Analytical laboratories dry, ash, calcine and melt small samples and then measure traces of metal in what is left. They need a shallow open crucible that adds nothing measurable to the sample. It is loaded cold, set by tongs straight into a hot furnace, lifted out hot and emptied over its rim. Between runs it is rinsed with water and soaked in dilute hydrochloric or nitric acid.

The laboratory's furnace support is a level plate, flat for 60 mm across, with a 13 mm hole in the middle. The hole has a 90° countersink, 17 mm across at the top. The crucible must find its place on that hole by itself, and stay level wherever the charge lies. Loading, weighing and cooling are done on plates and rings with the same room beneath. A loose flat cover is sometimes laid on top against dust.

The maker supplies laboratory ware in batches. It has flame and lathe work, slip casting, kilns, sawing, grinding, polishing and metal spinning, and buys tube, rod, plate, powder and sheet.

| Target or limit | Value |
|---|---|
| Yearly volume | 2,000 |
| Furnace temperature, held for hours | 1,000 °C |
| Charge | 25 mL, up to 100 g |
| Volume to the brim | at least 40 mL |
| Free wall above a 25 mL charge | at least 8 mm |
| Open mouth, for vapour and air | at least 50 mm across |
| Room across | 66 mm |
| Room above the plate's top | 25 mm |
| Room below the plate's top | 16 mm |
| Empty mass | at most 35 g |
| Centring on the hole | within 1.5 mm |
| Inside corner radius | at least 2 mm |
| Gap under a flat cover | at most 0.3 mm |
| Metallic impurities in the material | at most 50 ppm |

**Design reasoning**

**A clean vessel that goes cold into a hot furnace**

The mechanical load is tiny. A 100 g charge weighs 0.98 N, and nothing is under pressure. What decides the material is purity together with sudden heating to 1,000 °C.

Platinum stands the heat, but it is itself a metal, in a vessel meant for measuring traces of metal. Ordinary high-alumina ceramic, at 99.7% purity, still holds 3,000 ppm of other things against the 50 allowed. It also grows about 8 millionths per kelvin. With a modulus near 370 GPa, a 100 K difference through the wall would mean some 380 MPa if the growth is held back, and it would crack.

Clear fused quartz grows 0.55 millionths per kelvin. The same 100 K gives 72,000 × 0.55e-6 × 100 / 0.83 = 4.8 MPa, under the 7 MPa I allow for tension in this glass. Its strain point is about 1,120 °C, so it keeps its shape at 1,000 °C, and it bears water and both acids. I choose quartz and rate the dish to 1,100 °C.

**How wide, how deep**

The mouth must be 50 mm or more and the room is 66 mm. A 50 mm tube with a 2 mm wall has a bore of only 46 mm, which is too narrow. A 60 mm tube with the same wall gives 56 mm.

A 25 mL charge then stands about 10.5 mm over the floor. With a 2 mm floor and 8 mm of free wall I need at least 20.5 mm of height. I take 22 mm, which leaves 9.5 mm free and holds 48.5 mL to the brim.

A 3 mm wall and floor would be sturdier in the tongs, but the dish would weigh about 42 g, over the limit. At 2 mm there is 13.4 cm³ of glass, and 13.4 × 2.2 = 29.5 g. I book 30 g.

The heel is rounded 6 mm outside and 4 mm inside about the same centre, so the glass stays 2 mm thick round the bend and residue has no corner to sit in. The outside radius also sets the flat seat, 60 − 2 × 6 = 48 mm across. If all 100 g lay against the wall, 28 mm from the axis, it would tip the dish about the edge of the seat with 0.98 × (28 − 24) = 3.9 N·mm. The dish's own weight holds it down with 0.29 × 24 = 7.0 N·mm. With a 10 mm heel the seat would shrink to 40 mm and the sum would turn round: 7.8 against 5.8 N·mm. So 6 mm it is.

**Finding the hole**

A plain flat dish would slide about on the plate. Something must reach into the 13 mm hole, and I see four ways to make it.

- A solid stem is simple to picture, but a 12 mm thick rod would run into a 2 mm floor. The two heat and cool at very different rates in the flame, and I don't want to seal that joint 2,000 times a year.
- A tube open at both ends keeps the section even, but the melt runs out of it.
- A closed floor with an open tube under it has the smoothest inside. But the tube must be sealed against a finished floor, with a corner deep inside a 7 mm bore, where it is hard to round.
- A tube whose bore opens into the dish, and whose tip is shut, needs one seal and traps no gas. But it leaves a well in the middle of the floor, 7 mm across and 14.5 mm deep, which can keep back up to 0.6 mL of the charge and needs a jet or a swab to clean.

I take the third. A dish that is emptied over its rim and only rinsed and soaked can't have a well in its floor. The corner that is hard to round then lies outside the dish, where no sample comes.

The stem is 12 mm tube with a 2.5 mm wall, close to the 2 mm of the dish. It has 0.5 mm of play all round in the hole. It is 15 mm long, which leaves 1 mm of the room below. Between the root and the rounded tip, 12 mm is parallel.

The tip is open, and both its edges are melted to a 1 mm round. The countersink leads it in from as much as 2.5 mm off centre. At the root a 2 mm fillet blends stem into base. It ends 16 mm across, inside the 17 mm countersink. Even with the stem pushed against the side of the hole, the fillet only just reaches the edge of the countersink, so the flat base still sits on the plate. That leaves nothing to spare: a fillet larger than 2 mm could lift the dish, so each one is gauged in a countersunk hole. The drawn radius must also come down before release, to give the hand work some tolerance.

Inside the stem, a 2 mm round leads from the bore to the underside of the floor. Between the two rounds the glass is about 3.8 mm thick, nearly twice the floor. That is the price of the closed floor.

The base carries the weight, so the stem only centres. If someone did hang the whole 1.27 N of dish and charge sideways on its tip, the root would see 1.27 × 15 / 150 = 0.13 MPa, with 150 mm³ as the section modulus of the tube.

**Tube, flame and one ground face**

Quartz softens near 1,680 °C and is still very stiff there, so pressing it like common glass is out, and 2,000 a year would not carry the tooling. Grinding the dish from solid would start with a 60 mm cylinder 37 mm long, 105 cm³, and throw away 87% of it. It would also leave ground faces all over the inside. Slip-cast silica is porous and would soak up the sample.

Working drawn tube on a glass lathe suits the shape: everything is round about one axis, and the wall and stem come in at their final thickness. The only bought goods are the two sizes of tube. The flame leaves rings of gathered glass on the floor. I allow four, at most 0.2 mm high and on top of the 2 mm floor, because they do no harm and tooling them away would touch the clean face.

The order of work is:

1. Wash both tubes. Chuck the large one, close its end flat in the flame and form the heel.
2. Seal the small tube under the closed floor in the same chucking, so that it runs true. Blow through it to round the corner inside, and paddle the base flat.
3. Saw the stem to length, and the dish off the tube with a little left on for the rim.
4. Wash it and melt the stem's open end round, then anneal it whole, at about 1,200 °C, to take out the strain of the flame work.
5. Grind the rim flat, and break both its edges 0.3 mm so they don't chip at the first touch of the tongs. This comes after annealing, so that the heat can't disturb the flat face.
6. Gauge, fill with water to find leaks, wash and pack singly.

**Against the brief**

I take drawn tube as true to 1.5% on diameter and 10% on wall, and hand work as good to 0.5 mm on height and on the stem's length and position.

| Target | Verdict |
|---|---|
| 2,000 a year | Not costed: batch lathe work needs no moulds, but its hours are still to be counted |
| 1,000 °C for hours | Holding met: strain point about 1,120 °C, rated 1,100 °C; repeated quick heating and cooling not shown yet, to be worked out and tested, above all at the stem's joint |
| 100 g, level anywhere | Met on paper: 3.9 against 7.0 N·mm, with a root fillet of 2 mm at most; the hand-paddled base is to be gauged for flatness |
| Brim 40 mL | Met: 48.5 mL, about 44.5 with the smallest tube |
| Free wall 8 mm | Met: 9.5 mm, about 8.3 at worst |
| Mouth 50 mm | Met: 56 mm, 54.7 at worst |
| Across 66 mm | Met: 60 mm, 60.9 at worst |
| Above 25 mm, below 16 mm | Met: 22 and 15 mm, 22.5 and 15.5 mm at worst |
| Mass 35 g | Met as drawn: 29.5 g, about 33.5 with the thickest and widest tube at full height and a 2.2 mm floor; each 0.1 mm more on the hand-closed floor adds about 0.5 g, so its greatest thickness is still to be set |
| Centring 1.5 mm | Met: 0.5 mm of play, 1.1 mm with a small, off-centre stem |
| Inside corners 2 mm | Met: 4 mm at the heel, the tightest in the dish; the corner up in the stem, outside the dish, is drawn at 2 mm and to be gauged |
| Cover gap 0.3 mm | To be gauged; I ask for a rim flat within 0.2 mm |
| Impurities 50 ppm | To be certified with the tube; I ask for under 25 ppm |

The weak spots are my own trade-offs. The joint of stem and floor is the thickest glass in the dish, and my 100 K was for the thin wall. The 7 MPa is reached at about 147 K, so before release the difference at the joint must be worked out, and the dish tested in quick heating and cooling. The hollow of the stem can take up to 0.6 mL of rinse water or acid. A bore this narrow may hold a liquid even with its open end down, which is to be tested. So the stem must be shaken out and the dish dried before it is weighed or heated: water left in there would boil in the furnace and could jolt the charge. The dish does not stand on a bench: it lies on its heel and the tip of its stem, leaning 36.0°, and I draw it so. It must be filled and cooled on a holed plate or ring: put down hot on a bench it would spill melt.

A knock can snap the stem or chip the rim. The closed floor keeps the melt in if the stem snaps, unless the crack runs on into the floor. Salts and fingerprints can seed white crystalline patches at the top of the temperature range, so it wants gloves and a rinse. Hydrofluoric acid, hot phosphoric acid and hot alkalis attack it.

design.py (build123d, millimetres) builds the pieces and their assembly, and ends with product, the parts list, where each made piece names the folder of its shop programs. Its other words: bodies: what moves as one, the first standing still; order: each copy with the way it comes from, and how far; carries: the load of its use; yearly: how many are made in a year; spec: the ratings, loads, sizes and flows of such a product.

FILE: design.py
"""Fused quartz shallow dish crucible: one piece of glass, worked from tube on the lathe, with a short hollow stem."""
from math import asin, atan2, cos, degrees, hypot, sin

from build123d import *


# Bowl: its flat base is the seat, and lies at z = 0
BOWL_D = 60
BOWL_HEIGHT = 22
WALL = 2
FLOOR = 2               # least thickness
HEEL_R = 6
RIM_BREAK = 0.3         # both edges of the ground rim

# Rings of gathered glass that the flame leaves on the floor
RIPPLES = 4
RIPPLE_START = 7.5      # radius of the innermost crest
RIPPLE_PITCH = 4.5      # hand work spaces them unevenly
RIPPLE_HEIGHT = 0.2     # over the floor, at most
RIPPLE_R = 5

# Stem: only centres the dish, in a furnace support's hole of 13 that is countersunk to 17 (no standard).
# Its bore is open below and ends under the floor, so that the dish is smooth inside and holds a melt.
STEM_D = 12
STEM_WALL = 2.5
STEM_LENGTH = 15
CROWN_R = 2             # closed end of the bore, under the floor
ROOT_R = 2              # blends the stem into the base
TIP_R = 1               # both edges of the open end, melted round

BOWL_R = BOWL_D / 2
BORE_R = BOWL_R - WALL
SEAT_D = BOWL_D - 2 * HEEL_R
STEM_R = STEM_D / 2
HOLLOW_R = STEM_R - STEM_WALL


# Profiles run outward and up, by corners (r, z), or (r, z, radius) if rounded.
def skin_profile(top):
    """Root, base, heel and wall."""
    return [(STEM_R, 0, ROOT_R), (BOWL_R, 0, HEEL_R), (BOWL_R, top)]


def room_profile(top):
    """Floor, ripples, heel and bore."""
    corners = [(0, FLOOR), (RIPPLE_START - RIPPLE_PITCH / 2, FLOOR, RIPPLE_R)]
    for k in range(RIPPLES):
        crest = RIPPLE_START + k * RIPPLE_PITCH
        corners += [(crest, FLOOR + RIPPLE_HEIGHT, RIPPLE_R), (crest + RIPPLE_PITCH / 2, FLOOR, RIPPLE_R)]
    return corners + [(BORE_R, FLOOR, HEEL_R - WALL), (BORE_R, top)]


def half_section(corners):
    """Sketch of a profile, closed to the axis at its top."""
    top = corners[-1][1]
    with BuildSketch(Plane.XZ) as half:
        Polygon(*[corner[:2] for corner in corners], (0, top), align=None)
        for r, z, radius in [corner for corner in corners if len(corner) == 3]:
            fillet(half.vertices().sort_by_distance((r, z))[0], radius)
    return half.sketch


def make_bowl():
    skin = half_section([(0, -STEM_LENGTH), (STEM_R, -STEM_LENGTH), *skin_profile(BOWL_HEIGHT)])
    room = half_section(room_profile(BOWL_HEIGHT))
    hollow = half_section([(0, -STEM_LENGTH), (HOLLOW_R, -STEM_LENGTH), (HOLLOW_R, 0, CROWN_R)])
    with BuildPart() as bowl:
        revolve(skin, Axis.Z)
        revolve(room, Axis.Z, mode=Mode.SUBTRACT)
        revolve(hollow, Axis.Z, mode=Mode.SUBTRACT)
        rim = bowl.faces().sort_by(Axis.Z)[-1]
        chamfer(rim.edges(), RIM_BREAK)
        tip = bowl.faces().sort_by(Axis.Z)[0]
        fillet(tip.edges(), TIP_R)
    return bowl.part


# Out of its support the dish lies on the bench, on the rounds of its heel and of the stem's tip.
HEADING = -30           # the way it leans, from +x
RUN = (BOWL_R - HEEL_R) - (STEM_R - TIP_R)      # between the centres of those two rounds
RISE = STEM_LENGTH - TIP_R + HEEL_R
LEAN = atan2(RISE, RUN) - asin((HEEL_R - TIP_R) / hypot(RUN, RISE))
LIFT = TIP_R * (1 - cos(LEAN)) + (STEM_R - TIP_R) * sin(LEAN)
AT_TIP = Location((0, 0, LIFT), (0, 0, HEADING)) * Rot(Y=degrees(LEAN))
AT_BASE = AT_TIP * Pos(Z=STEM_LENGTH)
AT_RIM = AT_BASE * Pos(Z=BOWL_HEIGHT)
AXIS = Plane(AT_TIP).z_dir

if __name__ == "__main__":
    assembly = Compound(children=[
        AT_BASE * make_bowl(),  # Bowl-1
    ])

product = {
    "name": "Fused quartz shallow dish crucible",
    "yearly": 2000,
    "pieces": {"Bowl": {"folder": "bowl", "material": "quartz glass", "finish": "clear"}},
    "bodies": {"dish": ["Bowl-1"]},
    "order": [{"put": ["Bowl-1"]}],
    "carries": [{"on": ["Bowl-1"], "newtons": 1}],
    "spec": {
        # No face is to a standard: stem and base sit in and on the furnace's support, the rim takes a loose flat cover
        "mates": [["Bowl-1", f"support stem {STEM_D}", list(AT_TIP.position), list(-AXIS)],
                  ["Bowl-1", f"flat base {SEAT_D}", list(AT_BASE.position), list(-AXIS)],
                  ["Bowl-1", f"ground rim {BOWL_D}", list(AT_RIM.position), list(AXIS)]],
        "wetted": ["Bowl-1"],
        "meets": ["air", "water", "HCl", "HNO3"],
        "bar": 0,
        "range_c": [20, 1100],
        "celsius": [5, 1100],
        "grams": 30,
    },
}
